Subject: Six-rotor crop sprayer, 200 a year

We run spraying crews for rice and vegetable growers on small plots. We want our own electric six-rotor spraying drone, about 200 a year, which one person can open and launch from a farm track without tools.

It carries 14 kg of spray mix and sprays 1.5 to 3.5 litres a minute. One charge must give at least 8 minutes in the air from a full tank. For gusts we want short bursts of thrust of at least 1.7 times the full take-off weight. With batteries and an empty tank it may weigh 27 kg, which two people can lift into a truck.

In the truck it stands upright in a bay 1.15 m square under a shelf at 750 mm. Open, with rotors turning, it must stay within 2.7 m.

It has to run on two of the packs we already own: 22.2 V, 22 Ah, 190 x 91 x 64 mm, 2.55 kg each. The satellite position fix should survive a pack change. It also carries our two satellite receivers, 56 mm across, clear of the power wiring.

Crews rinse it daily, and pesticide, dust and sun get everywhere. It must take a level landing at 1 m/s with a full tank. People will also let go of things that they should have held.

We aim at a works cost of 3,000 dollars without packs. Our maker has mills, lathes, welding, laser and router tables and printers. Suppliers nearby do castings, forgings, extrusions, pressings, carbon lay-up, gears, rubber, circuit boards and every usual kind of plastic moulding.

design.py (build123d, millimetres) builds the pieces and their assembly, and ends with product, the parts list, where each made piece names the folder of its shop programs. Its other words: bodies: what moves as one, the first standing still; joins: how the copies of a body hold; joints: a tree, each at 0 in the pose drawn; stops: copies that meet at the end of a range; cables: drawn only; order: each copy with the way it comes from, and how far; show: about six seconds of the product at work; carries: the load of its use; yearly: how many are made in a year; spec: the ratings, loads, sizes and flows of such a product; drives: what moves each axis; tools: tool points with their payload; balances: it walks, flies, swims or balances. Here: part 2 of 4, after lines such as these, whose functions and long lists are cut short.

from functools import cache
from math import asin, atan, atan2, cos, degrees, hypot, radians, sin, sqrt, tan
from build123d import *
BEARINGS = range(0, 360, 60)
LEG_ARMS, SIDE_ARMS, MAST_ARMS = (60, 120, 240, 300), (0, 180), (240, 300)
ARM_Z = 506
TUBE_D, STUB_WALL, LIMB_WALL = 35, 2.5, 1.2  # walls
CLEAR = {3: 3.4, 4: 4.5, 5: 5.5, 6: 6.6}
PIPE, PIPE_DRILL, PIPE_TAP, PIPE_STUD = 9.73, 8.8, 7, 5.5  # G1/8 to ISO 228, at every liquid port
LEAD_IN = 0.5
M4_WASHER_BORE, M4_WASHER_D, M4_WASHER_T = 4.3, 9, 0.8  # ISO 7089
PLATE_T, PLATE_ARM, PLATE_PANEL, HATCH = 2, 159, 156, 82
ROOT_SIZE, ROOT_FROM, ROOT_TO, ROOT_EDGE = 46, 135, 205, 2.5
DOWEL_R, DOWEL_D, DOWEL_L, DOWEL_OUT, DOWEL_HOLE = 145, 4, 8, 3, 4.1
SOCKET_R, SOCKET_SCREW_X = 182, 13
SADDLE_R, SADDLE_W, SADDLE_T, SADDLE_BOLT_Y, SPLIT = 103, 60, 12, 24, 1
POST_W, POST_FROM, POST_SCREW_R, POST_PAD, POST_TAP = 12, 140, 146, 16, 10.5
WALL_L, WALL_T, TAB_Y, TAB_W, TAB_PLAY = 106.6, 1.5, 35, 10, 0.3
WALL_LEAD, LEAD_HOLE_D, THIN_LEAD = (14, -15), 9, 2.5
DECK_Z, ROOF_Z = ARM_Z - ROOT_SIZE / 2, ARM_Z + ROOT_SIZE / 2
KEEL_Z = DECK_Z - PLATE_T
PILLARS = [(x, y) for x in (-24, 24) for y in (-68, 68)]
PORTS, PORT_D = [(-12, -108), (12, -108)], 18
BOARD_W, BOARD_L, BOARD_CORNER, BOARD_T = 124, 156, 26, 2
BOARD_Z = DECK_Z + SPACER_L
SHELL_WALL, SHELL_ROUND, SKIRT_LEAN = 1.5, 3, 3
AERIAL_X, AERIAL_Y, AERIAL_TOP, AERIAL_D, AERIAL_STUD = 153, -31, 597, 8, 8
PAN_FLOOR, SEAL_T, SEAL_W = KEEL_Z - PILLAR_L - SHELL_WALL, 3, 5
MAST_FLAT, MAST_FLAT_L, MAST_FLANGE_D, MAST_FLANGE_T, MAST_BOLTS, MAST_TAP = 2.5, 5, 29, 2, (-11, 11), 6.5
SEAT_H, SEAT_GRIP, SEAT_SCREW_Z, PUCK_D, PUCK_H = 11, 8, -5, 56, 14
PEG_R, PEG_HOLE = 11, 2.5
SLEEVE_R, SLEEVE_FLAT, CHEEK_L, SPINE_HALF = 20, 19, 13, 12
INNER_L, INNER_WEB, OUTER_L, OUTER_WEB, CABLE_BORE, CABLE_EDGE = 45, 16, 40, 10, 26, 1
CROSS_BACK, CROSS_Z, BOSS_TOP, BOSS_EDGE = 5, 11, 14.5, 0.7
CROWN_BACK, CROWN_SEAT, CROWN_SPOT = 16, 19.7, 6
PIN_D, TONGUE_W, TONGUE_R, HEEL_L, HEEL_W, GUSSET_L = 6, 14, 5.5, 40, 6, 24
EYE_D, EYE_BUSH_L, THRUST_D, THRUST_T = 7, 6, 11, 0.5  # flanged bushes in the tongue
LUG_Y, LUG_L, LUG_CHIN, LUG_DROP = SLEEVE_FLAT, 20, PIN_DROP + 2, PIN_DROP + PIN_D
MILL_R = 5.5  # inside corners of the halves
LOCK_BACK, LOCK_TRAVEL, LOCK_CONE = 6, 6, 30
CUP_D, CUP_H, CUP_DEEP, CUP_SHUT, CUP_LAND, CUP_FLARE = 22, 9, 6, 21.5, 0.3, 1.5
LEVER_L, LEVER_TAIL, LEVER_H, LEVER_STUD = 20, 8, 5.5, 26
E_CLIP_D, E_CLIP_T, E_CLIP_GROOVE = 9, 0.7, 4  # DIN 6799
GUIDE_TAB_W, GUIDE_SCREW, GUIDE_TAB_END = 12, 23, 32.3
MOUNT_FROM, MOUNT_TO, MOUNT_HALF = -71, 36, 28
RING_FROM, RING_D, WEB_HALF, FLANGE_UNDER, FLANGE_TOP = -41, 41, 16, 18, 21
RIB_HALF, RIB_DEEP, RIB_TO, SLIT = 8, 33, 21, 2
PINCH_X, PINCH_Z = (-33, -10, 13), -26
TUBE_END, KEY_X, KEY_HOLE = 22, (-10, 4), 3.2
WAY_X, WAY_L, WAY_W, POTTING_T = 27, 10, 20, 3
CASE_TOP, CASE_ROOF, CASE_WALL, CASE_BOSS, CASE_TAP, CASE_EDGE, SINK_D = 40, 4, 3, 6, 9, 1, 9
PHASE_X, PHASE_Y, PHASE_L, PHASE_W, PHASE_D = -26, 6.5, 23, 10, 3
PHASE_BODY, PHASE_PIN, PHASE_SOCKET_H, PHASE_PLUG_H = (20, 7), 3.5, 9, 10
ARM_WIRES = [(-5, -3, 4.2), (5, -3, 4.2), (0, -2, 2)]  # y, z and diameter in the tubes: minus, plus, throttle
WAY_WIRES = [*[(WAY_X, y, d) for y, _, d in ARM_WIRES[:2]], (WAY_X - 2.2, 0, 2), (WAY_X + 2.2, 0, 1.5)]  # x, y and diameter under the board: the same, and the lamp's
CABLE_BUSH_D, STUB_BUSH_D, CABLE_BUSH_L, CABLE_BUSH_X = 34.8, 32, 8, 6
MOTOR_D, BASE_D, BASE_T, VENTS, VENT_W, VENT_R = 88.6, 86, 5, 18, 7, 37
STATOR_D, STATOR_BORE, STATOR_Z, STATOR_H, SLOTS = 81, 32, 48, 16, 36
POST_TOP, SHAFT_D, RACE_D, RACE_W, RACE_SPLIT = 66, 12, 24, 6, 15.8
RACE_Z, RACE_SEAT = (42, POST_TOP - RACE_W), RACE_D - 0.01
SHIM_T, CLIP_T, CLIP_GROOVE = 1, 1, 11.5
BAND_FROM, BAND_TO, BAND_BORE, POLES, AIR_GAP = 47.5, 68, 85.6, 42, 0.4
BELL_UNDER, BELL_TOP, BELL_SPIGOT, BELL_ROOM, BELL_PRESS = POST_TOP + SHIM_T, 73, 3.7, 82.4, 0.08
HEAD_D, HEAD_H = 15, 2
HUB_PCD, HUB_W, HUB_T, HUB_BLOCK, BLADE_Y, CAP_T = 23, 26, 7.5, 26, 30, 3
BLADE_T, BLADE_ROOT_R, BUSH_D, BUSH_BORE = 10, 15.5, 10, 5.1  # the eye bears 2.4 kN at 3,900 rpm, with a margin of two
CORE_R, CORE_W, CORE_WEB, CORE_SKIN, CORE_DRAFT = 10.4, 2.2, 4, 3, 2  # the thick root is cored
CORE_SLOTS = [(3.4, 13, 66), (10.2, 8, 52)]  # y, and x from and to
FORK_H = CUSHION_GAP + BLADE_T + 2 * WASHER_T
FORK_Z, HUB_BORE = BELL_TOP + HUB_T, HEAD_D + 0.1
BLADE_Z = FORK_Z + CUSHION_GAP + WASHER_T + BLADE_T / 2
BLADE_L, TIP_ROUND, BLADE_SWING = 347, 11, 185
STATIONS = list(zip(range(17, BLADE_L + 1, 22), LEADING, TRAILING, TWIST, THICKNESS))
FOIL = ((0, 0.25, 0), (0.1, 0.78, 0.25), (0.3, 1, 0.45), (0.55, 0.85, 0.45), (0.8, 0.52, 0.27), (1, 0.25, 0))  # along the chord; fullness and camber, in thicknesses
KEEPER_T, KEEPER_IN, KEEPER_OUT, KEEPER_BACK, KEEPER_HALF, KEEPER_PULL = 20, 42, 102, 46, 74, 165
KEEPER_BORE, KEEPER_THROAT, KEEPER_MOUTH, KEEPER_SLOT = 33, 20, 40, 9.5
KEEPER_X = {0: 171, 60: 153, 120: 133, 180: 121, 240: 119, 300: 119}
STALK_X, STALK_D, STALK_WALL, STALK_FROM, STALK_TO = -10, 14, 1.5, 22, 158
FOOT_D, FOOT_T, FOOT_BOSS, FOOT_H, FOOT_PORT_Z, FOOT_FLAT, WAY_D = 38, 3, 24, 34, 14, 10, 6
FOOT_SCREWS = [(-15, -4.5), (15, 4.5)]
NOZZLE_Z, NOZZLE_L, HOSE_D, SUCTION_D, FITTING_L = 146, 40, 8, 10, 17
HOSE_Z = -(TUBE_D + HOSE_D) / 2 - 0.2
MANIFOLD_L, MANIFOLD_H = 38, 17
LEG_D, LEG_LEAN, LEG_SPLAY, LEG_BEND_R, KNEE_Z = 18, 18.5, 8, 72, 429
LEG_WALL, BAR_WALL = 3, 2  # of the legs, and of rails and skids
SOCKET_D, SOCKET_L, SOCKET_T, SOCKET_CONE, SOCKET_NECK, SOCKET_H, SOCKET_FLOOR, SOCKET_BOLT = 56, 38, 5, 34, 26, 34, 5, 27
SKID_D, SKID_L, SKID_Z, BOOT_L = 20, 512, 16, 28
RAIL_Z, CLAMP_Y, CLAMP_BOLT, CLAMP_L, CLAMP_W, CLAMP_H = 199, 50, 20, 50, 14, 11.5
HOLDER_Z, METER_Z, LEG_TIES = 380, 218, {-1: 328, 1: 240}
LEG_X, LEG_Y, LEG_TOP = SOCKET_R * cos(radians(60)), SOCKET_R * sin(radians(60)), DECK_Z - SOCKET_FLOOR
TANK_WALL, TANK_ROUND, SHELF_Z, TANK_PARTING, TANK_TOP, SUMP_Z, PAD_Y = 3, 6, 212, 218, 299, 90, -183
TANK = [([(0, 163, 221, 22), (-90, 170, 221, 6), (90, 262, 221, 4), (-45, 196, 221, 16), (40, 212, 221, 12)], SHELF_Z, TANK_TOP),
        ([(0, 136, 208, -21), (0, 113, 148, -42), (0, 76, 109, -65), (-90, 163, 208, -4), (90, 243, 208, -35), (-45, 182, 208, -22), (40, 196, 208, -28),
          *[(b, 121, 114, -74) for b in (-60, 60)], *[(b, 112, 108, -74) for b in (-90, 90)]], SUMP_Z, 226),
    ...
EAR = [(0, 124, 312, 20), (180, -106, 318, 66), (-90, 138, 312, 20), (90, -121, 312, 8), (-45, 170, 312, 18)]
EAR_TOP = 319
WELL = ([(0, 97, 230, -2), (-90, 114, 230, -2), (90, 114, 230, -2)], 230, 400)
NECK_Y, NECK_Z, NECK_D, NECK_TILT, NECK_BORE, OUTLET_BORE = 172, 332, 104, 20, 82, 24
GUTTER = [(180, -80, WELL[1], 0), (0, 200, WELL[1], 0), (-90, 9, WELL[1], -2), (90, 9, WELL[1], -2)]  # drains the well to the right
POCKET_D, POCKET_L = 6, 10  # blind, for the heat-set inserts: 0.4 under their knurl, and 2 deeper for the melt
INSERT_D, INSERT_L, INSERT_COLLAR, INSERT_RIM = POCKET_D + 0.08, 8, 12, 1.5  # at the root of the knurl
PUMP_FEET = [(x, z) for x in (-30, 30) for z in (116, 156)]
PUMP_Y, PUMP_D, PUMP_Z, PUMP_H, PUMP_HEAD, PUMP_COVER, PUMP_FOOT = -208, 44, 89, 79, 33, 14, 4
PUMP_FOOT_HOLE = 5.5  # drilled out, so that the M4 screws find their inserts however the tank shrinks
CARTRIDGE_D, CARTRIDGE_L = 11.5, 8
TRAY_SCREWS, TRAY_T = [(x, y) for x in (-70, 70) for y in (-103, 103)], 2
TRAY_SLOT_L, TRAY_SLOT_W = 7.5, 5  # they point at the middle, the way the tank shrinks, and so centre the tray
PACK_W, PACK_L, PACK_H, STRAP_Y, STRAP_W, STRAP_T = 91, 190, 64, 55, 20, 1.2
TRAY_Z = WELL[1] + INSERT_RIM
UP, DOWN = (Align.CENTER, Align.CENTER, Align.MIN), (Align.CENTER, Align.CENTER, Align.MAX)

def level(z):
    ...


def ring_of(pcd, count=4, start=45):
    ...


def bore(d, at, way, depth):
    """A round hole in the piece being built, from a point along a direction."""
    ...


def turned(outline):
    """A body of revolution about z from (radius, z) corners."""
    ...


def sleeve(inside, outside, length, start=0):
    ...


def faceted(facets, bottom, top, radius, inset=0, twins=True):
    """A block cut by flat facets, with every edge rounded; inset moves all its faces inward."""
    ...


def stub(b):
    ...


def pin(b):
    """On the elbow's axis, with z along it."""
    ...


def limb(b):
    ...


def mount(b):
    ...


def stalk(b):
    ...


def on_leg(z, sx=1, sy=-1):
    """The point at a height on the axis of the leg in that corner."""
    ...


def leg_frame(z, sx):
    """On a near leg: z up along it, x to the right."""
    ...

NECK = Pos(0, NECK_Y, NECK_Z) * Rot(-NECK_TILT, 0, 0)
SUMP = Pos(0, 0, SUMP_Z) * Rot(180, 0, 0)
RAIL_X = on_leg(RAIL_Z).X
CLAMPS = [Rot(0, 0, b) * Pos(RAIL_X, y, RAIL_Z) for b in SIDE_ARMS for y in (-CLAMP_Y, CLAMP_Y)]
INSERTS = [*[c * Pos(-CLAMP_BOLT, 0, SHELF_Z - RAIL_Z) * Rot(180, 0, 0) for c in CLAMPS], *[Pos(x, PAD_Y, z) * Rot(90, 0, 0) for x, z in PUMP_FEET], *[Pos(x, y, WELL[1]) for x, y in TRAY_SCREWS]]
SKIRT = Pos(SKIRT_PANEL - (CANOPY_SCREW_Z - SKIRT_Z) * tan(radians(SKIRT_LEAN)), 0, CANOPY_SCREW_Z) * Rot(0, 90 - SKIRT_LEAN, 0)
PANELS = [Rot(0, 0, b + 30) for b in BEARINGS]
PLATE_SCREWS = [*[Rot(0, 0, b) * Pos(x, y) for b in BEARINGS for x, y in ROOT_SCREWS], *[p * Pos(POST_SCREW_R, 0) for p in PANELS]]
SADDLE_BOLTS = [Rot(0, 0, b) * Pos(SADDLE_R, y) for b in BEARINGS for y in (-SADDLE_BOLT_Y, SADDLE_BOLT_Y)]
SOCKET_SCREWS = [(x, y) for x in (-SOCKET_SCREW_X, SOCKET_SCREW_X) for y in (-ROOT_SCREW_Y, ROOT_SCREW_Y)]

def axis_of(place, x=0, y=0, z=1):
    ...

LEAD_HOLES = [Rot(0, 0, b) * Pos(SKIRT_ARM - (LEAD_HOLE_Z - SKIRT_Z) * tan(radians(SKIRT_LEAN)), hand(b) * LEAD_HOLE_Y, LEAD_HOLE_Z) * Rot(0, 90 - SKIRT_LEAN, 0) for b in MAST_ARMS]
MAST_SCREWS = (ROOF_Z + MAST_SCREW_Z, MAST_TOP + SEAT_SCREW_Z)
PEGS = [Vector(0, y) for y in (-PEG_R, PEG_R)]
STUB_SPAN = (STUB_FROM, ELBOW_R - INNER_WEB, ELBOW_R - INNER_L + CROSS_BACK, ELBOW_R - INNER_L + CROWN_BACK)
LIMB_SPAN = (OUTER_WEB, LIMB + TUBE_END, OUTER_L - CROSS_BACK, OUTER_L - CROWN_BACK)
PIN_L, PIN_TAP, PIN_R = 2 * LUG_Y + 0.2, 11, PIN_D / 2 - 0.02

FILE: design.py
SHAFT_END, CLIP_Z = RACE_Z[0] - 2.8, RACE_Z[0] - CLIP_T
JOURNAL_R, PRESS_R, CLIP_FLANKS = SHAFT_D / 2 - 0.01, SHAFT_D / 2 + 0.02, (CLIP_Z - 0.1, RACE_Z[0])
SHAFT_OUTLINE = [(JOURNAL_R - LEAD_IN, SHAFT_END), (JOURNAL_R, SHAFT_END + LEAD_IN), (JOURNAL_R, BELL_UNDER), (PRESS_R, BELL_UNDER + LEAD_IN), (PRESS_R, BELL_TOP), (HEAD_D / 2, BELL_TOP)]
SHAFT_HEAD = [(HEAD_D / 2 - LEAD_IN, BELL_TOP + HEAD_H), (HEAD_D / 2, BELL_TOP + HEAD_H - LEAD_IN)]


def make_motor_shaft():
    """Pressed through the bell up to its head, which centres the hub, and grooved for a DIN 471 circlip.
    At 12 f6 it slides through both bearings without loading their balls, and retaining compound fixes their inner rings."""
    with BuildPart() as shaft:
        add(turned([(0, SHAFT_END), *SHAFT_OUTLINE, *reversed(SHAFT_HEAD), (0, BELL_TOP + HEAD_H)]))
        add(sleeve(CLIP_GROOVE, HEAD_D, CLIP_FLANKS[1] - CLIP_FLANKS[0], CLIP_FLANKS[0]), mode=Mode.SUBTRACT)
    return shaft.part


def hub_plan(centre, ends):
    """A waisted bar with an eye for each blade and four screw holes round its centre."""
    with BuildSketch() as plan:
        Rectangle(HUB_W - 6, 2 * BLADE_Y)
        with Locations((0, -BLADE_Y), (0, BLADE_Y)):
            Circle(HUB_W / 2 - 1)
        Circle(HUB_BLOCK / 2 + 3)
        fillet([v for v in plan.vertices() if abs(abs(v.X) - HUB_W / 2 + 3) < 0.01], MILL_R)
        Circle(centre / 2, mode=Mode.SUBTRACT)
        with Locations(*ring_of(HUB_PCD)):
            Circle(CLEAR[3] / 2, mode=Mode.SUBTRACT)
        with Locations((0, -BLADE_Y), (0, BLADE_Y)):
            Circle(ends / 2, mode=Mode.SUBTRACT)
    return plan.sketch


def make_hub():
    with BuildPart() as hub:
        with BuildSketch():
            add(hub_plan(HUB_BORE, 5))
        extrude(amount=HUB_T + FORK_H)
        with Locations((0, -HUB_BLOCK / 2 - 20, HUB_T), (0, HUB_BLOCK / 2 + 20, HUB_T)):
            Box(40, 40, FORK_H, align=UP, mode=Mode.SUBTRACT)
    return hub.part


def make_hub_plate():
    with BuildPart() as plate:
        with BuildSketch():
            add(hub_plan(8, CLEAR[5]))
        extrude(amount=CAP_T)
    return plate.part


def make_blade_bush():
    """The bolt clamps it solid; a rubber cushion under the washers gives the blade its friction"""
    return sleeve(BUSH_BORE, BUSH_D, FORK_H)


def chord_point(station, along, up):
    """A point of a blade's section: along the chord from the leading edge (0 to 1), and above it."""
    x, lead, trail, pitch, _ = station
    return Vector(x, lead + (trail - lead) * along, up).rotate(Axis.X, pitch)


def camber_blend(station):
    return min((station[0] - STATIONS[0][0]) / 44, 1)


def aerofoil(station):
    """Cambered, with a narrow land at each edge; it starts from the root's rectangle."""
    thick, blend = station[4], camber_blend(station)
    faces = [[chord_point(station, along, thick * (blend * camber + side * (1 + blend * (full - 1)) / 2)) for along, full, camber in FOIL] for side in (1, -1)]
    curves = [Edge.make_spline(points, parameters=[along for along, _, _ in FOIL]) for points in faces]
    return Face(Wire([curves[0], Edge.make_line(faces[0][-1], faces[1][-1]), curves[1], Edge.make_line(faces[1][0], faces[0][0])]))


def eye_groove(side):
    """Cores a blade's eye from one face, under the washer's rim."""
    low, high = side * CORE_WEB / 2, side * BLADE_T / 2
    half, draft = CORE_W / 2, abs(high - low) * tan(radians(CORE_DRAFT))
    return turned([(CORE_R - half + draft, low), (CORE_R + half - draft, low), (CORE_R + half, high), (CORE_R - half, high)])


@cache
def shank_slots():
    """They core a blade's shank from below, along its pull, and leave the upper skin whole."""
    with BuildPart() as slots:
        with BuildSketch(level(-BLADE_T)):
            for y, start, end in CORE_SLOTS:
                with Locations(((start + end) / 2, -y), ((start + end) / 2, y)):
                    SlotOverall(end - start, CORE_W + 0.6)
        extrude(amount=1.5 * BLADE_T, taper=CORE_DRAFT)
        with BuildPart(mode=Mode.INTERSECT):
            sections = [Pos(0, 0, -CORE_SKIN) * aerofoil(s) for s in STATIONS]
            loft(sections)
            extrude(sections[0], amount=STATIONS[0][0], dir=(-1, 0, 0))
    return slots.part


@cache
def make_left_blade():
    """For a rotor that turns anticlockwise: 30 x 12.5 inch, span along x, leading edge toward +y."""
    lead, cores = STATIONS[-1][1], [eye_groove(-1), eye_groove(1), shank_slots()]
    with BuildPart() as blade:
        loft([aerofoil(s) for s in STATIONS])
        with BuildSketch():
            Circle(BLADE_ROOT_R)
            Rectangle(STATIONS[0][0], 2 * BLADE_ROOT_R, align=(Align.MIN, Align.CENTER))
            Circle(BUSH_D / 2 + 0.1, mode=Mode.SUBTRACT)
        extrude(amount=BLADE_T / 2, both=True)
        add(cores, mode=Mode.SUBTRACT)
        with BuildSketch(level(-10)):
            with Locations((BLADE_L - TIP_ROUND, lead + 2 - TIP_ROUND)):
                Rectangle(20, 20, align=(Align.MIN, Align.MIN))
                Circle(TIP_ROUND + 0.5, mode=Mode.SUBTRACT)
        extrude(amount=20, mode=Mode.SUBTRACT)
    return blade.part


def make_right_blade():
    return mirror(make_left_blade(), Plane.XZ)


def make_keeper():
    """Firm closed-cell EVA, 100 kg/m3. Pushed on from the side, over the tube and both folded blades; y points from the tube to the blades."""
    with BuildPart() as keeper:
        with BuildSketch() as plan:
            side = [(KEEPER_BACK, -KEEPER_IN), (KEEPER_HALF, BLADE_Z - 16), (KEEPER_HALF, BLADE_Z + 8), (KEEPER_HALF - 14, KEEPER_OUT)]
            Polygon(*side, *[(-x, y) for x, y in reversed(side)], align=None)
            fillet(plan.vertices(), 8)
            Circle(KEEPER_BORE / 2, mode=Mode.SUBTRACT)
            jaw = [(0, KEEPER_THROAT / 2), (-26, KEEPER_THROAT / 2), (-60, KEEPER_MOUTH / 2), (-KEEPER_HALF, KEEPER_MOUTH / 2)]
            Polygon(*jaw, *[(x, -y) for x, y in reversed(jaw)], align=None, mode=Mode.SUBTRACT)
            with Locations((-10, BLADE_Z - 1)):  # open at the same side as the jaw
                SlotOverall(2 * KEEPER_HALF + 9, KEEPER_SLOT, mode=Mode.SUBTRACT)
        extrude(amount=KEEPER_T / 2, both=True)
    return keeper.part


# ======== Spray line

FOOT_OUTLINE = [(FOOT_D / 2, 0), (FOOT_D / 2, FOOT_T), (FOOT_BOSS / 2, FOOT_T), (FOOT_BOSS / 2, FOOT_H - LEAD_IN), (FOOT_BOSS / 2 - LEAD_IN, FOOT_H)]
FOOT_SEAT, FOOT_WAY, FOOT_FLOOR, FLAT_W = STALK_D + 0.1, STALK_D - 2 * STALK_WALL, 8, 16


def make_stalk_foot():
    """Takes the hose's fitting from the side and leads the liquid into the stalk."""
    with BuildPart() as foot:
        add(turned([(0, 0), *FOOT_OUTLINE, (FOOT_SEAT / 2, FOOT_H), (FOOT_SEAT / 2, STALK_FROM), (FOOT_WAY / 2, STALK_FROM), (FOOT_WAY / 2, FOOT_FLOOR), (0, FOOT_FLOOR)]))
        with Locations((-FOOT_FLAT, 0, FOOT_PORT_Z)):
            Box(4, FOOT_BOSS, FLAT_W, align=(Align.MAX, Align.CENTER, Align.CENTER), mode=Mode.SUBTRACT)
        bore(PIPE, (-FOOT_FLAT, 0, FOOT_PORT_Z), (1, 0, 0), FOOT_FLAT)
        for x, y in FOOT_SCREWS:
            bore(CLEAR[3], (x, y, 0), (0, 0, 1), FOOT_T)
    return foot.part


def make_stalk_tube():
    return sleeve(STALK_D - 2 * STALK_WALL, STALK_D, STALK_TO - STALK_FROM, STALK_FROM)


# Mouths of a manifold, with z pointing out: toward the arm and to each side
MOUTHS = [Pos(x, y, -MANIFOLD_H / 2) * turn for x, y, turn in ((MANIFOLD_L / 2, 0, Rot(0, 90, 0)), (0, ROOT_SIZE / 2, Rot(-90, 0, 0)), (0, -ROOT_SIZE / 2, Rot(90, 0, 0)))]


def make_manifold():
    """A tee of drilled ways under a side stub's root"""
    with BuildPart() as manifold:
        with BuildSketch():
            RectangleRounded(MANIFOLD_L, ROOT_SIZE, 4)
            with Locations(*SOCKET_SCREWS[1:3]):
                Circle(CLEAR[4] / 2, mode=Mode.SUBTRACT)
        extrude(amount=-MANIFOLD_H)
        bore(PIPE_DRILL, MOUTHS[0].position, (-1, 0, 0), MANIFOLD_L / 2)
        bore(PIPE_DRILL, MOUTHS[2].position, (0, 1, 0), ROOT_SIZE)
        for mouth in MOUTHS:
            bore(PIPE, mouth.position, -axis_of(mouth), PIPE_TAP)
    return manifold.part


@cache
def tank_hull():
    with BuildPart() as form:
        for facets, bottom, top in TANK:
            add(faceted(facets, bottom, top, TANK_ROUND))
        add(faceted(*WELL, TANK_ROUND), mode=Mode.SUBTRACT)
        fillet([e for e in form.edges(Select.NEW) if abs(e.center().Z - TANK_TOP) < 0.01], TANK_ROUND - 1)
        with BuildPart() as neck:
            with Locations((0, NECK_Y, TANK_TOP - 15)):
                Cone(NECK_D / 2 + 2, NECK_D / 2 - 1, 80, align=UP)
            split(bisect_by=Plane(NECK), keep=Keep.BOTTOM)
            fillet(neck.faces().sort_by(Axis.Z)[-1].edges(), TANK_ROUND - 1)
    return form.part


@cache
def tank_form(inset):
    hull, ear = offset(tank_hull(), -inset) if inset else tank_hull(), faceted(EAR, TANK_TOP - 16, EAR_TOP, TANK_ROUND, inset, twins=False)
    with BuildPart() as form:
        add([hull, ear, ear.mirror(Plane.YZ)])
        add(faceted(GUTTER, WELL[1] - 2, WELL[2], TANK_ROUND, -inset, twins=False), mode=Mode.SUBTRACT)
        fillet(form.edges(Select.NEW), TANK_ROUND - 1 - inset)
    return form.part


def make_tank():
    """The wall closes over each insert's pocket, so that only the filler and the outlet pierce it."""
    outside, inside = tank_form(0), tank_form(TANK_WALL)
    with BuildPart() as boss:
        with Locations((0, 0, -1)):
            Cone(POCKET_D / 2 + TANK_WALL, POCKET_D / 2 + TANK_WALL + 0.4, POCKET_L + TANK_WALL - 1, align=DOWN)
        fillet(boss.edges().sort_by(Axis.Z)[0], TANK_WALL + 1)
    with BuildPart() as tank:
        add(outside)
        add(inside, mode=Mode.SUBTRACT)
        with Locations(*INSERTS):
            add(boss.part)
            Cylinder(POCKET_D / 2, POCKET_L, align=DOWN, mode=Mode.SUBTRACT)
        for d, place in ((NECK_BORE, NECK), (OUTLET_BORE, SUMP)):
            bore(d, (place * Pos(0, 0, 1)).position, -axis_of(place), TANK_WALL + 2)
    return tank.part


def make_battery_tray():
    """Stands clear of the well's floor on the inserts' collars, so that the straps pass under it"""
    with BuildPart() as tray:
        with BuildSketch():
            RectangleRounded(2 * PACK_W, 2 * TRAY_SCREWS[-1][1] + 11, 10)
            with Locations(*[Pos(x, y) * Rot(0, 0, degrees(atan2(y, x))) for x, y in TRAY_SCREWS]):
                SlotOverall(TRAY_SLOT_L, TRAY_SLOT_W, mode=Mode.SUBTRACT)
            with GridLocations(PACK_W, STRAP_Y + 10, 2, 3):
                RectangleRounded(50, 24, 8, mode=Mode.SUBTRACT)
        extrude(amount=TRAY_T)
    return tray.part


# ======== Landing gear

SOCKET_OUTLINE = [(SOCKET_D / 2, 0), (SOCKET_D / 2, -SOCKET_T), (SOCKET_CONE / 2, -SOCKET_T), (SOCKET_NECK / 2, -20), (SOCKET_NECK / 2, 1 - SOCKET_H), (SOCKET_NECK / 2 - 1, -SOCKET_H)]
SOCKET_SEAT, SOCKET_FLAT, SOCKET_SPOT = LEG_D + 0.3, 12, 10

def make_leg_socket():
    with BuildPart() as socket:
        add(turned([(0, 0), *SOCKET_OUTLINE, (SOCKET_SEAT / 2 + LEAD_IN, -SOCKET_H), (SOCKET_SEAT / 2, LEAD_IN - SOCKET_H), (SOCKET_SEAT / 2, -SOCKET_FLOOR), (0, -SOCKET_FLOOR)]))
        Box(SOCKET_L, ROOT_SIZE, 2 * SOCKET_H, mode=Mode.INTERSECT)
        for x, y in SOCKET_SCREWS:
            bore(CLEAR[4], (x, y, 0), (0, 0, -1), SOCKET_T)
        for side in (-1, 1):
            bore(SOCKET_SPOT, (side * SOCKET_FLAT, 0, -SOCKET_BOLT), (side, 0, 0), 4)
        bore(CLEAR[4], (-SOCKET_NECK, 0, -SOCKET_BOLT), (1, 0, 0), 2 * SOCKET_NECK)
    return socket.part


LEG_PATH = [Vector(LEG_X, -LEG_Y, LEG_TOP), on_leg(KNEE_Z), on_leg(SKID_Z)]
LEG_BOLT = (Vector(LEG_X, -LEG_Y, DECK_Z - SOCKET_BOLT), Vector(LEG_X, -LEG_Y, 0).normalized())


@cache
def make_leg():
    """The near right leg, notched for its skid. The T6 tube is bent cold at four diameters, and the frame is used as welded.
    The knee, where the moment is largest, lies far from the welds; the wall is sized for the softened metal beside them."""
    with BuildPart() as leg:
        with BuildLine() as path:
            FilletPolyline(*LEG_PATH, radius=LEG_BEND_R)
        with BuildSketch(Plane(LEG_PATH[0])):
            Circle(LEG_D / 2)
            Circle(LEG_D / 2 - LEG_WALL, mode=Mode.SUBTRACT)
        sweep(path=path.line)
        bore(SKID_D, LEG_PATH[-1] - Vector(0, 30, 0), (0, 1, 0), 60)
        bore(CLEAR[4], LEG_BOLT[0] - LEG_BOLT[1] * LEG_D, LEG_BOLT[1], 2 * LEG_D)
    return leg.part


def make_mirrored_leg():
    return mirror(make_leg(), Plane.XZ)


RAIL_HALF, RAIL_VENT = -on_leg(RAIL_Z).Y - 4, 3
RAIL_NOTCHES = [(on_leg(RAIL_Z + 20, 1, sy), on_leg(RAIL_Z - 20, 1, sy)) for sy in (-1, 1)]


def make_rail():
    """Braces a pair of legs and carries the tank."""
    with BuildPart() as rail:
        with BuildSketch(Plane((RAIL_X, 0, RAIL_Z), z_dir=(0, 1, 0))):
            Circle(LEG_D / 2)
            Circle(LEG_D / 2 - BAR_WALL, mode=Mode.SUBTRACT)
        extrude(amount=RAIL_HALF, both=True)
        for top, foot in RAIL_NOTCHES:
            bore(LEG_D, top, foot - top, (foot - top).length)
        bore(RAIL_VENT, (RAIL_X, 0, RAIL_Z), (0, 0, -1), LEG_D)  # vents the weld
    return rail.part


def make_skid():
    return sleeve(SKID_D - 2 * BAR_WALL, SKID_D, SKID_L, -SKID_L / 2)


def clamp_half(outer_hole):
    """Two of these grip a rail or a leg, whose axis is y."""
    with BuildPart() as half:
        with BuildSketch(Plane.XZ) as side:
            with Locations((0, SPLIT / 2)):
                Rectangle(CLAMP_L, CLAMP_H - SPLIT / 2, align=(Align.CENTER, Align.MIN))
            fillet(side.vertices().group_by(Axis.Y)[-1], 1)
            Circle(LEG_D / 2, mode=Mode.SUBTRACT)
        extrude(amount=CLAMP_W / 2, both=True)
        for x, d in ((-CLAMP_BOLT, CLEAR[4]), (CLAMP_BOLT, outer_hole)):
            bore(d, (x, 0, 0), (0, 0, 1), CLAMP_H)
    return half.part


def make_clamp_seat():
    return clamp_half(4)


def make_clamp_cap():
    return clamp_half(CLEAR[4])


PLUG_W, PLUG_L, PLUG_DEEP, PLUG_ROUND, PLUG_X, PLUG_Z = 13, 26, 24, 2, 19, 19
PLUG_LUG_W, PLUG_LUG_T, PLUG_SCREW = 6, 4, -17.5  # the socket's fixing lug, and its screw from the socket's middle
HOLDER_WALL, HOLDER_PLAY, HOLDER_NOSE = 2, 0.2, 5.5


def socket_plan(grow, lug):
    with BuildSketch() as plan:
        RectangleRounded(PLUG_W + 2 * grow, PLUG_L + 2 * grow, PLUG_ROUND + grow)
        if lug:
            SlotCenterPoint((0, PLUG_SCREW / 2), (0, PLUG_SCREW), PLUG_LUG_W + 2 * grow)
    return plan.sketch


def make_plug_holder():
    """Clamped on the right leg, whose axis is z. The battery socket slides in from behind and looks out toward -y; a screw in the frame's nose draws its lug forward."""
    x, z = PLUG_W / 2 + HOLDER_PLAY + HOLDER_WALL, PLUG_L / 2 + HOLDER_PLAY + HOLDER_WALL
    side, back = [(PLUG_LUG_W / 2 + 1, PLUG_SCREW - HOLDER_NOSE), (x, -z), (x, z)], Plane.XZ.offset(-PLUG_DEEP / 2)
    with BuildPart() as holder:
        with BuildSketch():
            with Locations((SPLIT / 2, 0)):
                Rectangle(CLAMP_H - SPLIT / 2, CLAMP_L, align=(Align.MIN, Align.CENTER))
        extrude(amount=CLAMP_W / 2, both=True)
        with BuildSketch(back) as frame:
            with Locations((PLUG_X, PLUG_Z)):
                Polygon(*side, *[(-u, v) for u, v in reversed(side)], align=None)
            fillet(frame.vertices(), PLUG_ROUND + 1)
        extrude(amount=PLUG_DEEP)
        with BuildSketch(Plane.XZ):  # a saddle steadies the frame on the leg
            Polygon((LEG_D / 3, 0), (PLUG_X, 0), (PLUG_X, PLUG_Z + z), (LEG_D / 3, PLUG_Z + z + 4), align=None)
        extrude(amount=LEG_D / 2, both=True)
        for lug, deep in ((False, PLUG_DEEP), (True, PLUG_DEEP - HOLDER_WALL)):
            room = socket_plan(HOLDER_PLAY, lug)
            with BuildSketch(back):
                with Locations((PLUG_X, PLUG_Z)):
                    add(room)
            extrude(amount=deep, mode=Mode.SUBTRACT)
        bore(CLEAR[3], (PLUG_X, 0, PLUG_Z + PLUG_SCREW), (0, -1, 0), PLUG_DEEP)
        bore(LEG_D, (0, 0, -CLAMP_W), (0, 0, 1), 60)
        for y in (-CLAMP_BOLT, CLAMP_BOLT):
            bore(3.1, (0, y, 0), (1, 0, 0), CLAMP_H)
    return holder.part


# ======== Bought parts


@cache
def make_screw(standard, d, length):
    """ISO 4762 cap screw, ISO 7380 button screw, ISO 10642 countersunk screw, ISO 4026 set screw or pan-head tapping screw."""
    neck = 0
    if standard == "ISO4026":
        high, key, head = 0, d / 2, []
    elif standard == "ISO10642":
        high, key, neck, head = 0, {4: 2.5}[d], -0.62 * d, [(1.12 * d, 0)]
    elif standard == "ISO4762":
        r, high, key = {3: 2.75, 4: 3.5}[d], d, {3: 2.5, 4: 3}[d]
        head = [(r, 0), (r, 0.9 * high), (0.9 * r, high)]
    elif standard == "TAPPING":
        r, high, key = 3.75, 2.8, 2.5
        head = [(r, 0), (r, 0.6 * high), (0.7 * r, high)]
    else:
        r, high, key = {3: 2.85, 4: 3.8, 5: 4.75, 6: 5.25}[d], 0.55 * d, {3: 2, 4: 2.5, 5: 3, 6: 4}[d]
        head = [(r, 0), (r, 0.15 * high), (0.82 * r, 0.6 * high), (0.5 * r, high)]
    with BuildPart() as screw:
        add(turned([(0, -length), (0.38 * d, -length), (d / 2, 0.12 * d - length), (d / 2, neck), *head, (0, high)]))
        with BuildSketch(level(high)):
            RegularPolygon(key / 2, 6, major_radius=False)
        extrude(amount=-0.55 * (high or -neck or length), mode=Mode.SUBTRACT)
    return screw.part


def hexagon(flats, high, hole):
    with BuildPart() as bar:
        with BuildSketch():
            RegularPolygon(flats / 2, 6, major_radius=False)
            Circle(hole / 2, mode=Mode.SUBTRACT)
        extrude(amount=high)
    return bar.part


def make_m4_washer():
    return sleeve(M4_WASHER_BORE, M4_WASHER_D, M4_WASHER_T)


def make_lock_nut():
    with BuildPart() as nut:
        add(hexagon(7, 3.2, 4))
        add(sleeve(4, 6.6, 1.8, 3.2))
    return nut.part


def rounded_box(length, width, high, radius):
    with BuildPart() as box:
        Box(length, width, high, align=UP)
        fillet(box.edges().filter_by(Axis.Z), radius)
        chamfer(box.edges().group_by(Axis.Z)[-1], min(radius, high) / 3)
    return box.part


def make_stator():
    """36 wound teeth on a laminated hub."""
    top, r = STATOR_Z + STATOR_H, STATOR_D / 2
    with BuildPart() as stator:
        add(turned([(STATOR_BORE / 2, STATOR_Z), (24, STATOR_Z), (26, STATOR_Z - 2.2), (r - 3, STATOR_Z - 2.2), (r - 1.5, STATOR_Z), (r, STATOR_Z),
                    (r, top), (r - 1.5, top), (r - 3, top + 2.2), (26, top + 2.2), (24, top), (STATOR_BORE / 2, top)]))
        with BuildSketch(level(STATOR_Z - 3)):
            with PolarLocations(r - 5, SLOTS):
                Rectangle(12, 1)
        extrude(amount=STATOR_H + 6, mode=Mode.SUBTRACT)
    return stator.part


def make_magnet_ring():
    """42 magnets bonded in a steel flux ring."""
    inside = STATOR_D + 2 * AIR_GAP
    with BuildPart() as ring:
        add(sleeve(BAND_BORE, MOTOR_D, BAND_TO - BAND_FROM, BAND_FROM))
        with BuildSketch(level(STATOR_Z)):
            with PolarLocations(inside / 2, POLES):
                Rectangle((BAND_BORE - inside) / 2 + 0.2, 5, align=(Align.MIN, Align.CENTER))
        extrude(amount=STATOR_H)
    return ring.part


def make_circlip():
    with BuildPart() as clip:
        add(sleeve(CLIP_GROOVE, 15, CLIP_T))
        Box(10, 2, 3, align=(Align.MIN, Align.CENTER, Align.CENTER), mode=Mode.SUBTRACT)
    return clip.part


def make_elbow_bush():
    """Its flange lies on the tongue at z = 0."""
    inside, outside, end = PIN_D / 2 + 0.01, EYE_D / 2 + 0.015, THRUST_T - EYE_BUSH_L
    return turned([(inside, end), (outside - 0.2, end), (outside, end + LEAD_IN), (outside, 0), (THRUST_D / 2, 0), (THRUST_D / 2, THRUST_T), (inside + 0.3, THRUST_T), (inside, THRUST_T - 0.3)])


# The top of the lock's clip, from the lever's hub: with the lock open, its rim meets the roof of the cable way
E_CLIP_Z = sqrt(CABLE_BORE**2 - E_CLIP_D**2) / 2 - CUP_SHUT - LOCK_TRAVEL - CUP_H


def make_lock_lever():
    with BuildPart() as lever:
        add(turned([(0, -LEVER_STUD), (2.4, -LEVER_STUD), (2.4, E_CLIP_Z), (3, E_CLIP_Z + 0.6), (3, 0), (5, 0), (5, LEVER_H - 1), (4, LEVER_H), (0, LEVER_H)]))
        add(sleeve(E_CLIP_GROOVE, E_CLIP_D, E_CLIP_T + 0.04, E_CLIP_Z - E_CLIP_T - 0.04), mode=Mode.SUBTRACT)
        with BuildSketch(level(LEVER_H - 4)):
            with Locations(((LEVER_TAIL - LEVER_L) / 2, 0)):
                SlotOverall(LEVER_L + LEVER_TAIL, 6)
        extrude(amount=3.5)
    return lever.part


def make_lock_clip():
    with BuildPart() as clip:
        add(sleeve(E_CLIP_GROOVE, E_CLIP_D, E_CLIP_T))
        Box(E_CLIP_D, 3.3, 3, align=(Align.MAX, Align.CENTER, Align.CENTER), mode=Mode.SUBTRACT)
    return clip.part


def make_dowel():
    r = DOWEL_D / 2
    return turned([(0, 0), (r - 0.4, 0), (r, 0.4), (r, DOWEL_L - 0.4), (r - 0.4, DOWEL_L), (0, DOWEL_L)])


def make_fitting(hose=HOSE_D):
    """Push-in stud; its G1/8 thread points to -z."""
    r, way = hose / 2, WAY_D / 2
    return turned([(way, -PIPE_STUD), (PIPE / 2, -PIPE_STUD), (PIPE / 2, 0), (r + 2.5, 0), (r + 2.5, 12), (r + 1, 12), (r + 1, 14.5), (r + 2.8, 14.5), (r + 2.8, FITTING_L),
                   (r + 0.05, FITTING_L), (r + 0.05, 2), (way, 2)])


UNION_ARM, COLLET_L = 13, 4


def make_collet(hose=HOSE_D, z=UNION_ARM):
    r = hose / 2
    return turned([(r + 0.05, z), (r + 1, z), (r + 1, z + 1.5), (r + 3, z + 1.5), (r + 3, z + COLLET_L), (r + 0.05, z + COLLET_L)])


TEE_ARMS, UNION_ARMS = [Rot(0, 0, 0), Rot(180, 0, 0), Rot(0, 90, 0)], [Rot(0, 0, 0), Rot(180, 0, 0)]


def make_union(arms):
    with BuildPart() as union:
        Box(12, 12, 12)
        chamfer(union.edges(), 0.6)
        with BuildSketch(Plane.XZ):  # its fixing eye
            with Locations((-6, 0)):
                SlotOverall(11, 7)
            with Locations((-8, 0)):
                Circle(1.6, mode=Mode.SUBTRACT)
        extrude(amount=3, both=True)
        for arm in arms:
            add(arm * turned([(0, 5), (5, 5), (5, 6.5), (7, 7.5), (7, UNION_ARM), (0, UNION_ARM)]))
        for arm in arms:
            bore(HOSE_D + 0.1, axis_of(arm) * 5, axis_of(arm), UNION_ARM)
            bore(6, axis_of(arm) * 3, axis_of(arm), UNION_ARM)
        Box(6.5, 6.5, 6.5, mode=Mode.SUBTRACT)
    return union.part


VALVE_Z = NOZZLE_Z + 21


def make_nozzle_body():
    """With its diaphragm anti-drip valve at the side."""
    top = NOZZLE_Z + NOZZLE_L
    with BuildPart() as body:
        add(turned([(0, NOZZLE_Z), (10, NOZZLE_Z), (10, top - 10), (8, top - 8), (8, top), (0, top)]))
        add(Pos(0, 0, VALVE_Z) * Rot(0, 90, 0) * turned([(0, -12), (6, -12), (7, 14), (10.5, 15), (10.5, 24), (6, 25), (6, 29), (0, 29)]))
        bore(STALK_D + 0.1, (0, 0, NOZZLE_Z), (0, 0, 1), STALK_TO - NOZZLE_Z)
        bore(WAY_D, (0, 0, NOZZLE_Z), (0, 0, 1), NOZZLE_L)
    return body.part


def make_nozzle_cap():
    """Bayonet cap with a 110-015 flat fan tip."""
    with BuildPart() as cap:
        add(turned([(8, -6), (12, -6), (12, 12), (9, 18), (6.5, 19), (6, 30), (3.5, 37), (0.6, 37), (0.6, 34), (3, 31), (3, 0), (8, 0)]))
        with Locations((0, -13, 4), (0, 13, 4)):
            Box(3, 6, 18)
        with Locations((0, 0, 37)):
            Box(12, 1, 3, mode=Mode.SUBTRACT)
    return cap.part


def make_tube_tie():
    """Round an arm's tube and the hose under it."""
    def loop(grow):
        with BuildSketch() as inside:
            big, small = TUBE_D / 2 + grow, HOSE_D / 2 + 0.2 + grow
            slant = (big - small) / -HOSE_Z
            across = sqrt(1 - slant**2)
            Circle(big)
            with Locations((0, HOSE_Z)):
                Circle(small)
            Polygon((-big * across, -big * slant), (-small * across, HOSE_Z - small * slant), (small * across, HOSE_Z - small * slant), (big * across, -big * slant), align=None)
        return inside.sketch

    with BuildPart() as tie:
        with BuildSketch(Plane.YZ):
            add(loop(1))
            with Locations((TUBE_D / 2 + 1.5, 0)):
                Rectangle(4, 5)
            add(loop(0), mode=Mode.SUBTRACT)
        extrude(amount=1.5, both=True)
    return tie.part


PUMP = Pos(0, PUMP_Y, PUMP_Z)
PUMP_BOLTS, PUMP_BOLT_D = ring_of(38), 3
PUMP_BACK = PAD_Y - INSERT_RIM - PUMP_Y
PUMP_IN, PUMP_OUT = Pos(PUMP_HEAD / 2, 0, -PUMP_HEAD - PUMP_COVER / 2) * Rot(0, 90, 0), Pos(-PUMP_HEAD / 2, 0, -13.5) * Rot(0, -90, 0)


def make_pump_motor():
    """Its shell has a sunk end cap, a flange with the head's four tie bolts, and a back plate with four feet."""
    r, (low, high) = PUMP_D / 2, [z - PUMP_Z for _, z in PUMP_FEET[:2]]
    end_cap = [(r, PUMP_H - 2), (r - 2, PUMP_H), (r - 4, PUMP_H), (r - 4, PUMP_H - 1.5), (8, PUMP_H - 1.5), (7, PUMP_H - 0.5), (0, PUMP_H - 0.5)]
    with BuildPart() as motor:
        add(turned([(4, 0), (r, 0), (r + 1.5, 1.5), (r + 1.5, 10), (r, 12), *end_cap, (0, PUMP_H - 4), (r - 5, PUMP_H - 4), (r - 5, 18), (4, 18)]))
        with BuildSketch(Plane.XZ.offset(-PUMP_BACK)) as back:
            for z in (low, high):
                with Locations((0, z)):
                    SlotCenterToCenter(2 * PUMP_FEET[-1][0], 17)
            with Locations((0, (low + high) / 2)):
                Rectangle(PUMP_D + 4, high - low)
            fillet([v for v in back.vertices() if abs(abs(v.X) - r - 2) < 0.01], 4)
            with Locations(*[(x, z - PUMP_Z) for x, z in PUMP_FEET]):
                Circle(PUMP_FOOT_HOLE / 2, mode=Mode.SUBTRACT)
        extrude(amount=PUMP_FOOT)
        with Locations(*PUMP_BOLTS):
            Cylinder(PUMP_BOLT_D / 2, PUMP_HEAD, align=DOWN)
    return motor.part


def make_pump_rotor():
    """Wound armature and commutator, shaft, and the eccentric that works the diaphragm"""
    with BuildPart() as rotor:
        add(turned([(0, -8), (3.97, -8), (3.97, 18.1), (16, 18.1), (16, PUMP_H - 20), (7, PUMP_H - 20), (7, PUMP_H - 10), (3, PUMP_H - 10), (3, PUMP_H - 4.1), (0, PUMP_H - 4.1)]))
        with Locations((1.5, 0, -1)):
            Cylinder(7, 7, align=DOWN)
    return rotor.part


def make_pump_head():
    """Crank case and valve plate, with a seam between them; the four tie bolts show in notches at its corners."""
    half = PUMP_HEAD / 2
    with BuildPart() as head:
        Box(PUMP_HEAD, PUMP_HEAD, PUMP_HEAD, align=DOWN)
        fillet(head.edges().filter_by(Axis.Z), 3)
        with Locations(*[(x, y, z) for x in (-half, half) for y in (-half, half) for z in (-1, -21, 1 - PUMP_HEAD)]):
            Box(11, 11, 4, mode=Mode.SUBTRACT)
        with BuildSketch(level(-26)):
            Rectangle(PUMP_HEAD + 1, PUMP_HEAD + 1)
            RectangleRounded(PUMP_HEAD - 0.8, PUMP_HEAD - 0.8, 2.6, mode=Mode.SUBTRACT)
        extrude(amount=0.5, mode=Mode.SUBTRACT)
        for x, y in PUMP_BOLTS:
            bore(PUMP_BOLT_D + 0.2, (x, y, 0), (0, 0, -1), PUMP_HEAD)
        bore(20, (0, 0, 0), (0, 0, -1), 8.5)
        bore(16, (0, 0, -10), (0, 0, -1), PUMP_HEAD)
        bore(PIPE, PUMP_OUT.position, (1, 0, 0), PIPE_TAP)
        bore(WAY_D, PUMP_OUT.position, (1, 0, 0), half)
    return head.part


def make_pump_cover():
    """Stepped, with the push-in inlet for the suction hose in its side."""
    with BuildPart() as cover:
        for width, deep in ((PUMP_HEAD, 5), (PUMP_HEAD - 7, PUMP_COVER - 3)):
            with BuildSketch(level(-PUMP_HEAD)):
                RectangleRounded(width, width, 3)
            extrude(amount=-deep)
        with Locations(PUMP_IN):
            Cylinder(PUMP_COVER / 2 - 0.2, PUMP_HEAD / 2, align=DOWN)
        bore(16, (0, 0, -PUMP_HEAD), (0, 0, -1), PUMP_COVER - 5)
        bore(SUCTION_D + 0.1, PUMP_IN.position, (-1, 0, 0), 12)
        bore(CARTRIDGE_D - 0.04, PUMP_IN.position, (-1, 0, 0), CARTRIDGE_L)
    return cover.part


def make_pump_collet():
    """The collet of the pump's inlet, on the sleeve by which it is pressed in."""
    with BuildPart() as collet:
        add([make_collet(SUCTION_D, 0), sleeve(SUCTION_D + 0.1, CARTRIDGE_D, CARTRIDGE_L, -CARTRIDGE_L)])
    return collet.part


METER = leg_frame(METER_Z, -1)
METER_AT, METER_PORT = Vector(24, -18, -8), 27


def make_flow_meter():
    """A turbine in a white disc, with a saddle that is tied to the leg."""
    with BuildPart() as meter:
        add(Pos(METER_AT) * Rot(90, 0, 0) * turned([(0, -8), (16, -8), (16, 6), (10, 7), (10, 9), (7, 9), (7, 8), (0, 8)]))
        with BuildSketch(Plane.XZ.offset(-METER_AT.Y)):
            with Locations((METER_AT.X, METER_AT.Z)):
                with PolarLocations(17, 4, start_angle=45):
                    Circle(3.5)
        extrude(amount=5, both=True)
        with Locations(METER_AT):
            Cylinder(5.5, 2 * METER_PORT)
        with Locations(Rot(0, 0, degrees(atan2(METER_AT.Y, METER_AT.X)))):
            Box(22, 12, 10, align=(Align.MIN, Align.CENTER, Align.CENTER))
        Cylinder(LEG_D / 2, 20, mode=Mode.SUBTRACT)
        Cylinder(LEG_D / 2 + 1, 3.4, mode=Mode.SUBTRACT)
        with Locations(METER_AT):
            Cylinder(HOSE_D / 2 + 0.05, 2 * METER_PORT, mode=Mode.SUBTRACT)
    return meter.part


RING_H, THREAD_NECK, THREAD_SUMP = 14, 96, 60


def make_weld_ring(thread, hole):
    """A threaded polyethylene neck, spin-welded on the tank."""
    return turned([(hole / 2, 0), (thread / 2 + 2, 0), (thread / 2 + 2, 2), (thread / 2, 2), (thread / 2, RING_H), (hole / 2, RING_H)])


GASKET_T, FILLER_GASKET, OUTLET_GASKET = 2, (87, 95), (45, 59)
CAP_ROOF = RING_H + 0.8 * GASKET_T


def make_filler_cap():
    r = THREAD_NECK / 2
    with BuildPart() as cap:
        add(turned([(r, 2.5), (r + 7, 2.5), (r + 7, CAP_ROOF + 1.5), (r + 5.5, CAP_ROOF + 3), (7, CAP_ROOF + 3), (6, CAP_ROOF + 6), (1, CAP_ROOF + 6), (1, CAP_ROOF), (r, CAP_ROOF)]))
        with PolarLocations(r + 8.5, 24):
            Cylinder(2, CAP_ROOF + 3, align=UP, mode=Mode.SUBTRACT)
    return cap.part


OUTLET = Pos(THREAD_SUMP / 2 + 7, 0, CAP_ROOF + 7) * Rot(0, 90, 0)


def make_outlet_cap():
    r = THREAD_SUMP / 2
    with BuildPart() as cap:
        add(turned([(r, 2.5), (r + 4, 2.5), (r + 4, CAP_ROOF + 10), (r, CAP_ROOF + 14), (0, CAP_ROOF + 14), (0, CAP_ROOF + 11.5), (OUTLET_BORE / 2, CAP_ROOF + 11.5), (OUTLET_BORE / 2, CAP_ROOF), (r, CAP_ROOF)]))
        with Locations(OUTLET):
            Cylinder(6.8, PIPE_TAP + 1, align=DOWN)
        bore(PIPE, OUTLET.position, (-1, 0, 0), PIPE_TAP)
        bore(8, OUTLET.position, (-1, 0, 0), r)
    return cap.part


def make_strainer(d, deep):
    """A mesh basket that hangs in a neck by its rim, which also stops the cap when the gasket is squeezed by a fifth."""
    r = d / 2 - 0.5
    with BuildPart() as basket:
        add(turned([(r - 1, CAP_ROOF), (r + 2.5, CAP_ROOF), (r + 2.5, RING_H), (r, RING_H), (r - 2, -deep), (0, -deep), (0, 1 - deep), (r - 3, 1 - deep)]))
        with PolarLocations(r / 2, 6):
            with Locations((0, 0, -deep)):
                Cylinder(r / 6, 3, mode=Mode.SUBTRACT)
    return basket.part


def make_tank_insert():
    """Pressed hot into its pocket until the collar lies on the wall at z = 0."""
    r = INSERT_D / 2
    return turned([(2, -INSERT_L), (r - 0.3, -INSERT_L), (r, 1 - INSERT_L), (r, 0), (INSERT_COLLAR / 2, 0), (INSERT_COLLAR / 2, INSERT_RIM), (2, INSERT_RIM)])


def make_strap():
    high = TRAY_T + PACK_H
    with BuildPart() as strap:
        with BuildSketch(Plane.XZ):
            with Locations((0, high / 2)):
                RectangleRounded(2 * (PACK_W + STRAP_T), high + 2 * STRAP_T, STRAP_T)
                Rectangle(2 * PACK_W, high, mode=Mode.SUBTRACT)
        extrude(amount=STRAP_W / 2, both=True)
    return strap.part


def make_grommet(panel, wires=(), hole=PORT_D, rim=2):
    """Lines a port; with wires it is closed round them and keeps spray out"""
    r, lip = hole / 2, 1.5
    with BuildPart() as grommet:
        add(turned([(0, -lip), (r + rim, -lip), (r + rim, 0), (r, 0), (r, panel), (r + rim, panel), (r + rim, panel + lip), (0, panel + lip)]))
        for x, y, d in wires or [(0, 0, hole - 2 * lip)]:
            bore(d + 0.1, (x, y, -lip), (0, 0, 1), panel + 2 * lip)
    return grommet.part


def make_phase_grommet():
    """Holds the motor's plug in the slot through the case and the motor's base, lets it find its socket, and keeps spray out"""
    with BuildPart() as grommet:
        for grow, amount in ((-0.1, CASE_ROOF + BASE_T), (2, -1)):
            with BuildSketch():
                SlotOverall(PHASE_L + grow, PHASE_W + grow, rotation=90)
                SlotOverall(*[size + 0.1 for size in PHASE_BODY], rotation=90, mode=Mode.SUBTRACT)
            extrude(amount=amount)
    return grommet.part


def phase_connector(high, pins_from, pins_to, mode):
    with BuildPart() as connector:
        with BuildSketch():
            SlotOverall(*PHASE_BODY, rotation=90)
        extrude(amount=high)
        with BuildSketch(level(pins_from)):
            with GridLocations(1, PHASE_Y, 1, 3):
                Circle(PHASE_PIN / 2)
        extrude(amount=pins_to - pins_from, mode=mode)
    return connector.part


def make_phase_socket():
    return phase_connector(PHASE_SOCKET_H, 2, PHASE_SOCKET_H, Mode.SUBTRACT)


def make_phase_plug():
    """On the stator's three leads; it enters its socket on the board as the case is set down"""
    return phase_connector(PHASE_PLUG_H, 2.5 - PHASE_SOCKET_H, 0, Mode.ADD)


def make_potting():
    """Poured into the wire way from the mount's bore, round the leads, it shuts the controller's room"""
    with BuildPart() as potting:
        with BuildSketch(level(FLANGE_TOP)):
            with Locations((WAY_X, 0)):
                SlotOverall(WAY_W, WAY_L, rotation=90)
            for x, y, d in WAY_WIRES:
                with Locations((x, y)):
                    Circle(d / 2 + 0.05, mode=Mode.SUBTRACT)
        extrude(amount=-POTTING_T)
    return potting.part


def make_cable_bush(outside):
    """Split; one in each end of an arm grips the wires, so that folding does not pull on their joints, and keeps spray out"""
    with BuildPart() as bush:
        with BuildSketch(Plane.YZ):
            Circle(outside / 2)
            for y, z, d in ARM_WIRES:
                with Locations((y, z)):
                    Circle(d / 2 + 0.05, mode=Mode.SUBTRACT)
        extrude(amount=CABLE_BUSH_L)
    return bush.part


def make_skid_boot():
    """A thick rubber foot that takes the first of a landing; its bore is 3 per cent under the skid."""
    r = 0.97 * SKID_D / 2
    return turned([(r, -BOOT_L), (SKID_Z, -BOOT_L), (SKID_Z, 1), (SKID_Z - 3, 4), (0, 4), (0, 0), (r, 0)])


def make_receiver():
    with BuildPart() as puck:
        Cylinder(PUCK_D / 2, PUCK_H, align=UP)
        fillet(puck.edges().filter_by(GeomType.CIRCLE), 6.5)
        with Locations(*PEGS):  # along its compass's axis
            Cylinder(PEG_HOLE / 2 - 0.05, 2, align=DOWN)
    return puck.part


def make_aerial():
    """Its M6 bulkhead thread goes through the top plate."""
    high = AERIAL_TOP - ROOF_Z - PLATE_T
    return turned([(0, -AERIAL_STUD), (3, -AERIAL_STUD), (3, 0), (AERIAL_D / 2, 0), (AERIAL_D / 2, 8), (2.8, 10), (2.8, high - 1.5), (1.5, high), (0, high)])


POLE_SHARE = 0.23  # of a plug's length, from its middle to each pole


def make_plug(width, length, high, deep=3):
    """A keyed two-pole plug of the XT kind: one end is bevelled."""
    with BuildPart() as plug:
        with BuildSketch() as plan:
            Rectangle(width, length)
            chamfer(plan.vertices().group_by(Axis.Y)[-1], width / 3)
            fillet(plan.vertices().group_by(Axis.Y)[0], width / 4)
        extrude(amount=high)
        for y in (-POLE_SHARE * length, POLE_SHARE * length):
            bore(width / 1.8, (0, y, high), (0, 0, -1), deep)
    return plug.part


CONTACT_D, CONTACT_L, SHROUD_WALL, SHROUD_DEEP = 7, 16, 1, 3
PLUG_LUG_Z = PLUG_DEEP - HOLDER_WALL


def make_battery_socket():
    """Open, with a keyed shroud and a tapped fixing lug. Its two contacts lie deep in their bores, out of a finger's reach."""
    with BuildPart() as socket:
        for lug, z, amount in ((False, 0, PLUG_DEEP), (True, PLUG_LUG_Z, -PLUG_LUG_T)):
            with BuildSketch(level(z)):
                add(socket_plan(0, lug))
            extrude(amount=amount)
        with BuildSketch(level(PLUG_DEEP)) as mouth:
            Rectangle(PLUG_W - 2 * SHROUD_WALL, PLUG_L - 2 * SHROUD_WALL)
            chamfer(mouth.vertices().group_by(Axis.Y)[0], PLUG_ROUND + 1)
            fillet(mouth.vertices().group_by(Axis.Y)[-1], PLUG_ROUND - SHROUD_WALL)
        extrude(amount=-SHROUD_DEEP, mode=Mode.SUBTRACT)
        for y in (-POLE_SHARE * PLUG_L, POLE_SHARE * PLUG_L):
            bore(CONTACT_D, (0, y, PLUG_DEEP), (0, 0, -1), CONTACT_L)
        bore(3, (0, PLUG_SCREW, PLUG_LUG_Z), (0, 0, -1), PLUG_LUG_T)
    return socket.part


# ======== Where the copies sit

FLIP = Rot(180, 0, 0)
ALONG_X, ALONG_Y = Rot(0, 90, 0), Rot(-90, 0, 0)
MODULES = {"Radio receiver": Rot(0, 0, 90), "Power module": Rot(0, 0, 30), "Pump driver": Rot(0, 0, 210)}
MODULE_R, MODULE_SIZE = 119, (32, 42, 14)
PILOT_SIZE, FOAM_T = (53, 73, 18), 3
PILOT_Z = BOARD_Z + BOARD_T + FOAM_T
SOCKET_SIZE, AUX_SIZE = (8, 16, 22), (5, 10, 14)
LAMP_SIZE = (28, 19, 5)
STATUS_LAMP = Pos(0, -PLATE_PANEL, DECK_Z - 5) * Rot(90, 0, 0)
HOLDER = leg_frame(HOLDER_Z, 1)
MAIN_SOCKET = HOLDER * Pos(PLUG_X, PLUG_DEEP / 2, PLUG_Z) * Rot(90, 0, 0)
PUMP_PLUG, PUMP_PLUG_L = Pos(-118, -210, 256) * Rot(0, -6, 90), 26
TEES = [Pos(63, -192, 452) * Rot(0, 55, 0) * Rot(0, 0, 90), Pos(-52, 178, 470) * Rot(0, 90, 0) * Rot(0, 0, 90), Pos(52, 178, 470) * Rot(0, -90, 0) * Rot(0, 0, 90)]
HOSE_UNION = Pos(-157, -213, 144) * Rot(0, 8, 0)
PACK_TOP, PACK_PLUG_X, PACK_PLUG_L, FUSE_SIZE = TRAY_Z + TRAY_T + PACK_H, 56, 44, (60, 16, 12)
PACK_PLUGS = [Pos(x, PACK_PLUG_L, PACK_TOP + PLUG_W / 2) * Rot(90, 0, 90) for x in (-PACK_PLUG_X, PACK_PLUG_X)]
FUSE = Pos(0, -25, PACK_TOP)
MASTS = [Rot(0, 0, b) * Pos(SOCKET_R, 0) for b in MAST_ARMS]
# The walls beside the tail are turned over, so that their lead holes lie high and near the aerials.
WALLS = [p * Plane.YZ.location * Pos(0, ARM_Z, POST_FROM - WALL_T / 2) * turn * Pos(0, 0, -WALL_T / 2) for p, turn in zip(PANELS, (*[Pos()] * 3, Rot(0, 0, 180), Pos(), FLIP))]
LEAD_GROMMETS = [*[wall * Pos(*WALL_LEAD) for wall in WALLS[3:]], *[p * Pos(0, 0, -SHELL_WALL) for p in LEAD_HOLES]]
PLAIN_ARMS = [b for b in BEARINGS if b not in MAST_ARMS]
LEVER_TURN = {0: 90, 60: 0, 120: 0, 180: 0, 240: 30, 300: 60}


def under_root(b):
    return Rot(0, 0, b) * Pos(SOCKET_R, 0, DECK_Z)

def blade_pivots(b, z=BLADE_Z):
    return [mount(b) * Pos(0, y, z) for y in (-BLADE_Y, BLADE_Y)]


def keeper_place(b):
    """With its open side toward the nose."""
    side = 1 if b in (0, 60, 300) else -1
    return limb(b) * Pos(KEEPER_X[b], 0, 0) * Plane((0, 0, 0), x_dir=(0, -side, 0), z_dir=(-side, 0, 0)).location


def guide_places(b):
    """In the inner and the outer half of the elbow, with x pointing into the tube."""
    return [crown * Pos(-GUIDE_SCREW, 0, 0) for crown in (stub(b) * Pos(STUB_SPAN[3], 0, 0) * Rot(0, 0, 180), limb(b) * Pos(LIMB_SPAN[3], 0, 0))]


def lens_place(b):
    return mount(b) * Pos(MOUNT_TO, 0, 0) * ALONG_X


def stalk_port(b):
    return stalk(b) * Pos(-FOOT_FLAT, 0, FOOT_PORT_Z) * Rot(0, -90, 0)


MANIFOLD_PORTS = [under_root(b) * mouth for b in (180, 0) for mouth in MOUTHS]
FITTINGS = [*[stalk_port(b) for b in BEARINGS], *MANIFOLD_PORTS]
HUB_TOP = FORK_Z + FORK_H
PUMP_WASHERS = [p * Pos(0, 0, INSERT_RIM + PUMP_FOOT) for p in INSERTS[4:8]]  # black like the feet
TRAY_WASHERS = [p * Pos(0, 0, INSERT_RIM + TRAY_T) for p in INSERTS[8:]]
# Each fastener: standard, thread, length and the places of its copies
SCREWS = {
    "Keel screw": ("ISO7380", 4, 10, [Pos(0, 0, KEEL_Z) * p * FLIP for p in PLATE_SCREWS + SADDLE_BOLTS]),
    "Roof screw": ("ISO4762", 4, 10, [Pos(0, 0, ROOF_Z + PLATE_T) * p for p in PLATE_SCREWS]),
    "Saddle bolt": ("ISO4762", 4, 35, [Pos(0, 0, ROOF_Z + PLATE_T) * p for p in SADDLE_BOLTS]),
    "Board screw": ("ISO4762", 3, 16, [Pos(x, y, BOARD_Z + BOARD_T) for x, y in PILLARS]),
    "Pillar screw": ("ISO7380", 3, 8, [Pos(0, 0, DECK_Z)]),
    "Pan screw": ("ISO7380", 3, 8, [Pos(x, y, PAN_FLOOR - 1) * FLIP for x, y in [(0, 0), *PILLARS]]),
    "Canopy screw": ("ISO7380", 4, 10, [p * SKIRT * Pos(0, 0, M4_WASHER_T) for p in PANELS]),
    "Dog screw": ("ISO7380", 6, 8, [Rot(0, 0, b) * Pos(SOCKET_R, 0, ROOF_Z) for b in PLAIN_ARMS]),
    "Mast dog": ("ISO4026", 6, 8, [m * Pos(0, 0, ROOF_Z) for m in MASTS]),
    "Mast bolt": ("ISO4762", 3, 6, [m * Pos(0, y, ROOF_Z + MAST_FLANGE_T) for m in MASTS for y in MAST_BOLTS]),
    "Mast screw": ("ISO4026", 3, 4, [m * Pos(MAST_FLAT + 4, 0, z) * ALONG_X for z in MAST_SCREWS for m in MASTS]),
    "Socket screw": ("ISO4762", 4, 12, [under_root(b) * Pos(x, y, -SOCKET_T) * FLIP for b in LEG_ARMS for x, y in SOCKET_SCREWS]),
    "Manifold screw": ("ISO7380", 4, 25, [under_root(b) * Pos(x, y, -MANIFOLD_H) * FLIP for b in SIDE_ARMS for x, y in SOCKET_SCREWS[1:3]]),
    "Leg bolt": ("ISO4762", 4, 30, [under_root(b) * Pos(SOCKET_FLAT, 0, -SOCKET_BOLT) * ALONG_X for b in LEG_ARMS]),
    "Tank screw": ("ISO4762", 4, 30, [c * Pos(-CLAMP_BOLT, 0, -CLAMP_H) * FLIP for c in CLAMPS]),
    "Clamp bolt": ("ISO4762", 4, 20, [c * Pos(CLAMP_BOLT, 0, -CLAMP_H) * FLIP for c in CLAMPS]),
    "Holder screw": ("TAPPING", 3.9, 22, [HOLDER * Pos(-CLAMP_H, y, 0) * Rot(0, -90, 0) for y in (-CLAMP_BOLT, CLAMP_BOLT)]),
    "Lug screw": ("ISO7380", 3, 6, [MAIN_SOCKET * Pos(0, PLUG_SCREW, PLUG_DEEP)]),
    "Pump screw": ("ISO7380", 4, 12, [p * Pos(0, 0, M4_WASHER_T) for p in PUMP_WASHERS]),
    "Tray screw": ("ISO7380", 4, 10, [p * Pos(0, 0, M4_WASHER_T) for p in TRAY_WASHERS]),
    "Cross screw": ("ISO4762", 3, 40, [p * Pos(0, SLEEVE_FLAT, CROSS_Z) * ALONG_Y for b in BEARINGS for p in (stub(b) * Pos(STUB_SPAN[2], 0, 0), limb(b) * Pos(LIMB_SPAN[2], 0, 0))]),
    "Crown screw": ("ISO7380", 3, 12, [p * Pos(0, 0, CROWN_SEAT) for b in BEARINGS for p in (stub(b) * Pos(STUB_SPAN[3], 0, 0), limb(b) * Pos(LIMB_SPAN[3], 0, 0))]),
    "Pin screw": ("ISO7380", 4, 8, [pin(b) * Pos(0, 0, LUG_Y - PIN_L) * FLIP for b in BEARINGS]),
    "Pinch screw": ("ISO4762", 3, 16, [mount(b) * Pos(x, RIB_HALF, PINCH_Z) * ALONG_Y for b in BEARINGS for x in PINCH_X]),
    "Key screw": ("ISO4026", 3, 5, [mount(b) * turn * Pos(x, RING_D / 2, 0) * ALONG_Y for b in BEARINGS for turn in (Pos(), FLIP) for x in KEY_X]),
